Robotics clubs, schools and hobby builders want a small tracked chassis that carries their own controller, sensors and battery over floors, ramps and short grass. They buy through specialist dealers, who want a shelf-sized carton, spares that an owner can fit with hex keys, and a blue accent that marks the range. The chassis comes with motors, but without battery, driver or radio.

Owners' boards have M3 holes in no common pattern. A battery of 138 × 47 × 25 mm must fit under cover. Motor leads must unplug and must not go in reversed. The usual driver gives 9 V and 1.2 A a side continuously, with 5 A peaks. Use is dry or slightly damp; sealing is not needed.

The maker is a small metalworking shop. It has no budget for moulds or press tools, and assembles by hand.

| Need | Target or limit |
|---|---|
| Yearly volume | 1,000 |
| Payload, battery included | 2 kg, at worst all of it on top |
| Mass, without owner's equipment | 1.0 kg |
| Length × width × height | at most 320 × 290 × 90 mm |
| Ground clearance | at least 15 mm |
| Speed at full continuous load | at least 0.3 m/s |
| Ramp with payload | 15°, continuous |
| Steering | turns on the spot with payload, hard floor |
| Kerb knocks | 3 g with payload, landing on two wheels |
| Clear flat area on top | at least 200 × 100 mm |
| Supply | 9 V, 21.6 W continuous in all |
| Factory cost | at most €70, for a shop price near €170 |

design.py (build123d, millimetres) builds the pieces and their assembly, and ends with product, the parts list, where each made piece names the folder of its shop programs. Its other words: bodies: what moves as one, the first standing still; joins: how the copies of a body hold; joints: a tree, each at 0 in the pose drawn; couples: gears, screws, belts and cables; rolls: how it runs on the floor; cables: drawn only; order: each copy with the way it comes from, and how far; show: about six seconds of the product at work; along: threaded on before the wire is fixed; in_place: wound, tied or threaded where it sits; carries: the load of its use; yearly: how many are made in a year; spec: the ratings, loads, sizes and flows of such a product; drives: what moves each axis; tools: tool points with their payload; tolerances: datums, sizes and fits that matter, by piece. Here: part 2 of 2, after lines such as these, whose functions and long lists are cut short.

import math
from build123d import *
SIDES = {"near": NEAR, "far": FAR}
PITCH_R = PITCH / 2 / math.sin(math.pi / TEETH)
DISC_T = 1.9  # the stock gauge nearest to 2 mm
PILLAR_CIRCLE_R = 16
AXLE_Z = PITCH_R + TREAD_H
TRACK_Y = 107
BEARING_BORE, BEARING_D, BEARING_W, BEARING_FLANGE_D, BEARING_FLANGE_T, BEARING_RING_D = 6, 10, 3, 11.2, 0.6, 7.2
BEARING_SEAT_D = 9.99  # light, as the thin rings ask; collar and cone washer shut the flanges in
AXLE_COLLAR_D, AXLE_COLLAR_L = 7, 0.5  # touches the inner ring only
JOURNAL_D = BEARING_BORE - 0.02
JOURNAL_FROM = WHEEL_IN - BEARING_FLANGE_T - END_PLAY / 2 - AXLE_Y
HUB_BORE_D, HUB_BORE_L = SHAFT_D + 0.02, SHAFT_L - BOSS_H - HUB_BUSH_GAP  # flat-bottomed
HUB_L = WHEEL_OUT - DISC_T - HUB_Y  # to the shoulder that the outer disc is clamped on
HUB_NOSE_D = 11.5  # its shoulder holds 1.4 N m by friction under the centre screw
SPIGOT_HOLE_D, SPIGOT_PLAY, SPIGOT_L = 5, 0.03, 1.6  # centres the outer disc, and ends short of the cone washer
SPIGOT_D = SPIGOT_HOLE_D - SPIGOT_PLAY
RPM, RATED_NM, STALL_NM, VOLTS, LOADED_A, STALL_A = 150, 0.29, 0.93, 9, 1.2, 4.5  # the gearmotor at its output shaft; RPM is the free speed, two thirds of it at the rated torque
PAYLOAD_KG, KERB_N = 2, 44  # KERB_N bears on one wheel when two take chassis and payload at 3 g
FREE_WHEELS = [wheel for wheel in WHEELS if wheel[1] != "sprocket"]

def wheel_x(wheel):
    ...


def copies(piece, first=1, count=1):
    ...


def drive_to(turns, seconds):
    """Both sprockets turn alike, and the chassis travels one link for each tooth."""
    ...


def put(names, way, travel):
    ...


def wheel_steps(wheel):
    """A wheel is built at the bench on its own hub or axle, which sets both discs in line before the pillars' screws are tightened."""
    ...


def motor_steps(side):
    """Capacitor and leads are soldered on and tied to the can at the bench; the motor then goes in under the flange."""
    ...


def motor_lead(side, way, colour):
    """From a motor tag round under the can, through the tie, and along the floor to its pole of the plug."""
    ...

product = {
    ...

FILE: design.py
    # Supply: one rail a side, 6 to 9 V DC reversible, 1.2 A loaded and 4.5 A stalled, from the owner's battery, fuse, main switch and dual H-bridge.
    # The kit has none of these and no board of its own: the main switch is the stop, and the bridge limits a lasting current to 1.2 A a motor.
    # Near motor: channel 1, three-pole keyed plug Near motor plug-1 (10 A), a red and a black 20 AWG lead soldered to the tags. Far motor: channel 2, two-pole Far motor plug-1, likewise.
    # The red lead is on the outer tag of both; the motors face opposite ways, so plus on one red and one black lead drives straight. The far mating lead in the carton crosses the colours to match.
    # Each motor has 100 nF across its tags. There is no brake, encoder, sensor, fan or stop button.
    "cables": [motor_lead(side, way, colour) for side in SIDES for way, colour in ((1, "red"), (-1, "black"))],
    "order": [
        {"put": ["Pan-1"]},
        put(copies("Clinch nut", 1, 4), [0, 0, -1], 12),
        *[step for wheel in FREE_WHEELS for step in wheel_steps(wheel)],
        *[step for side in SIDES for step in motor_steps(side) + wheel_steps((side, "sprocket"))],
        *[{"put": [f"Track chain-{n}"], "in_place": "wound"} for n in (1, 2)],  # wrapped open, closed with its last pin, and tensioned at the idler
        put(["Deck-1"], [0, 0, 1], 30),
        put(copies("Deck screw, thread lock", 1, 4), [0, 0, 1], 12),
    ],
    "show": [drive_to(1.5, 2), drive_to(-1, 3), drive_to(0, 1.5)],
    "tolerances": {
        **{disc: {"general": "ISO 2768-mK", "datums": [[PILLAR_CIRCLE_R / 2, 0, 0]], "features": [{"at": [BEARING_SEAT_D / 2, 0, DISC_T / 2], "size": "JS7"}]} for disc in ("Idler disc", "Road wheel disc")},
        "Stub axle": {"general": "ISO 2768-mK", "datums": [[0, AXLE_COLLAR_D / 2, 0]], "features": [{"at": [JOURNAL_D / 2, 0, JOURNAL_FROM + BEARING_W], "size": "js7", "ra": 0.8}]},
        "Outer sprocket disc": {"general": "ISO 2768-mK", "datums": [[PILLAR_CIRCLE_R / 2, 0, 0]], "features": [{"at": [SPIGOT_HOLE_D / 2, 0, DISC_T / 2], "size": "H8"}]},
        "Drive hub": {"general": "ISO 2768-mK", "datums": [[0, HUB_NOSE_D / 3, HUB_L]],
                      "features": [{"at": [0, HUB_BORE_D / 2, HUB_BORE_L / 2], "size": "H7"}, {"at": [0, SPIGOT_D / 2, HUB_L + SPIGOT_L / 2], "size": "js8"}]},
    },
    "spec": {"grams": 1000, "volts": VOLTS, "watts": 2 * VOLTS * LOADED_A,
             "loads": [*({"joint": f"{side} sprocket", "newton_metres": STALL_NM} for side in SIDES),
                       # a sprocket leads in one direction or the other, so it meets a kerb on the motor's shaft
                       {"on": "Drive hub-2", "newtons": KERB_N, "way": [0, 0, 1], "at": [wheel_x(("far", "sprocket")), TRACK_Y, AXLE_Z]},
                       {"on": "Drive hub-1", "newtons": round(1000 * STALL_NM / PITCH_R), "way": [1, 0, 0], "at": [wheel_x(("near", "sprocket")), -TRACK_Y, AXLE_Z]},
                       # at stall both runs of the track pull on the idler
                       {"on": "Stub axle-1", "newtons": round(2000 * STALL_NM / PITCH_R), "way": [-1, 0, 0], "at": [wheel_x(("near", "idler")), -TRACK_Y, AXLE_Z]},
                       {"on": "Stub axle-3", "newtons": KERB_N, "way": [0, 0, 1], "at": [wheel_x(("far", "idler")), TRACK_Y, AXLE_Z]},
                       {"on": "Stub axle-2", "newtons": KERB_N, "way": [0, 0, 1], "at": [wheel_x(("near", "road wheel")), -TRACK_Y, AXLE_Z]}]},
}
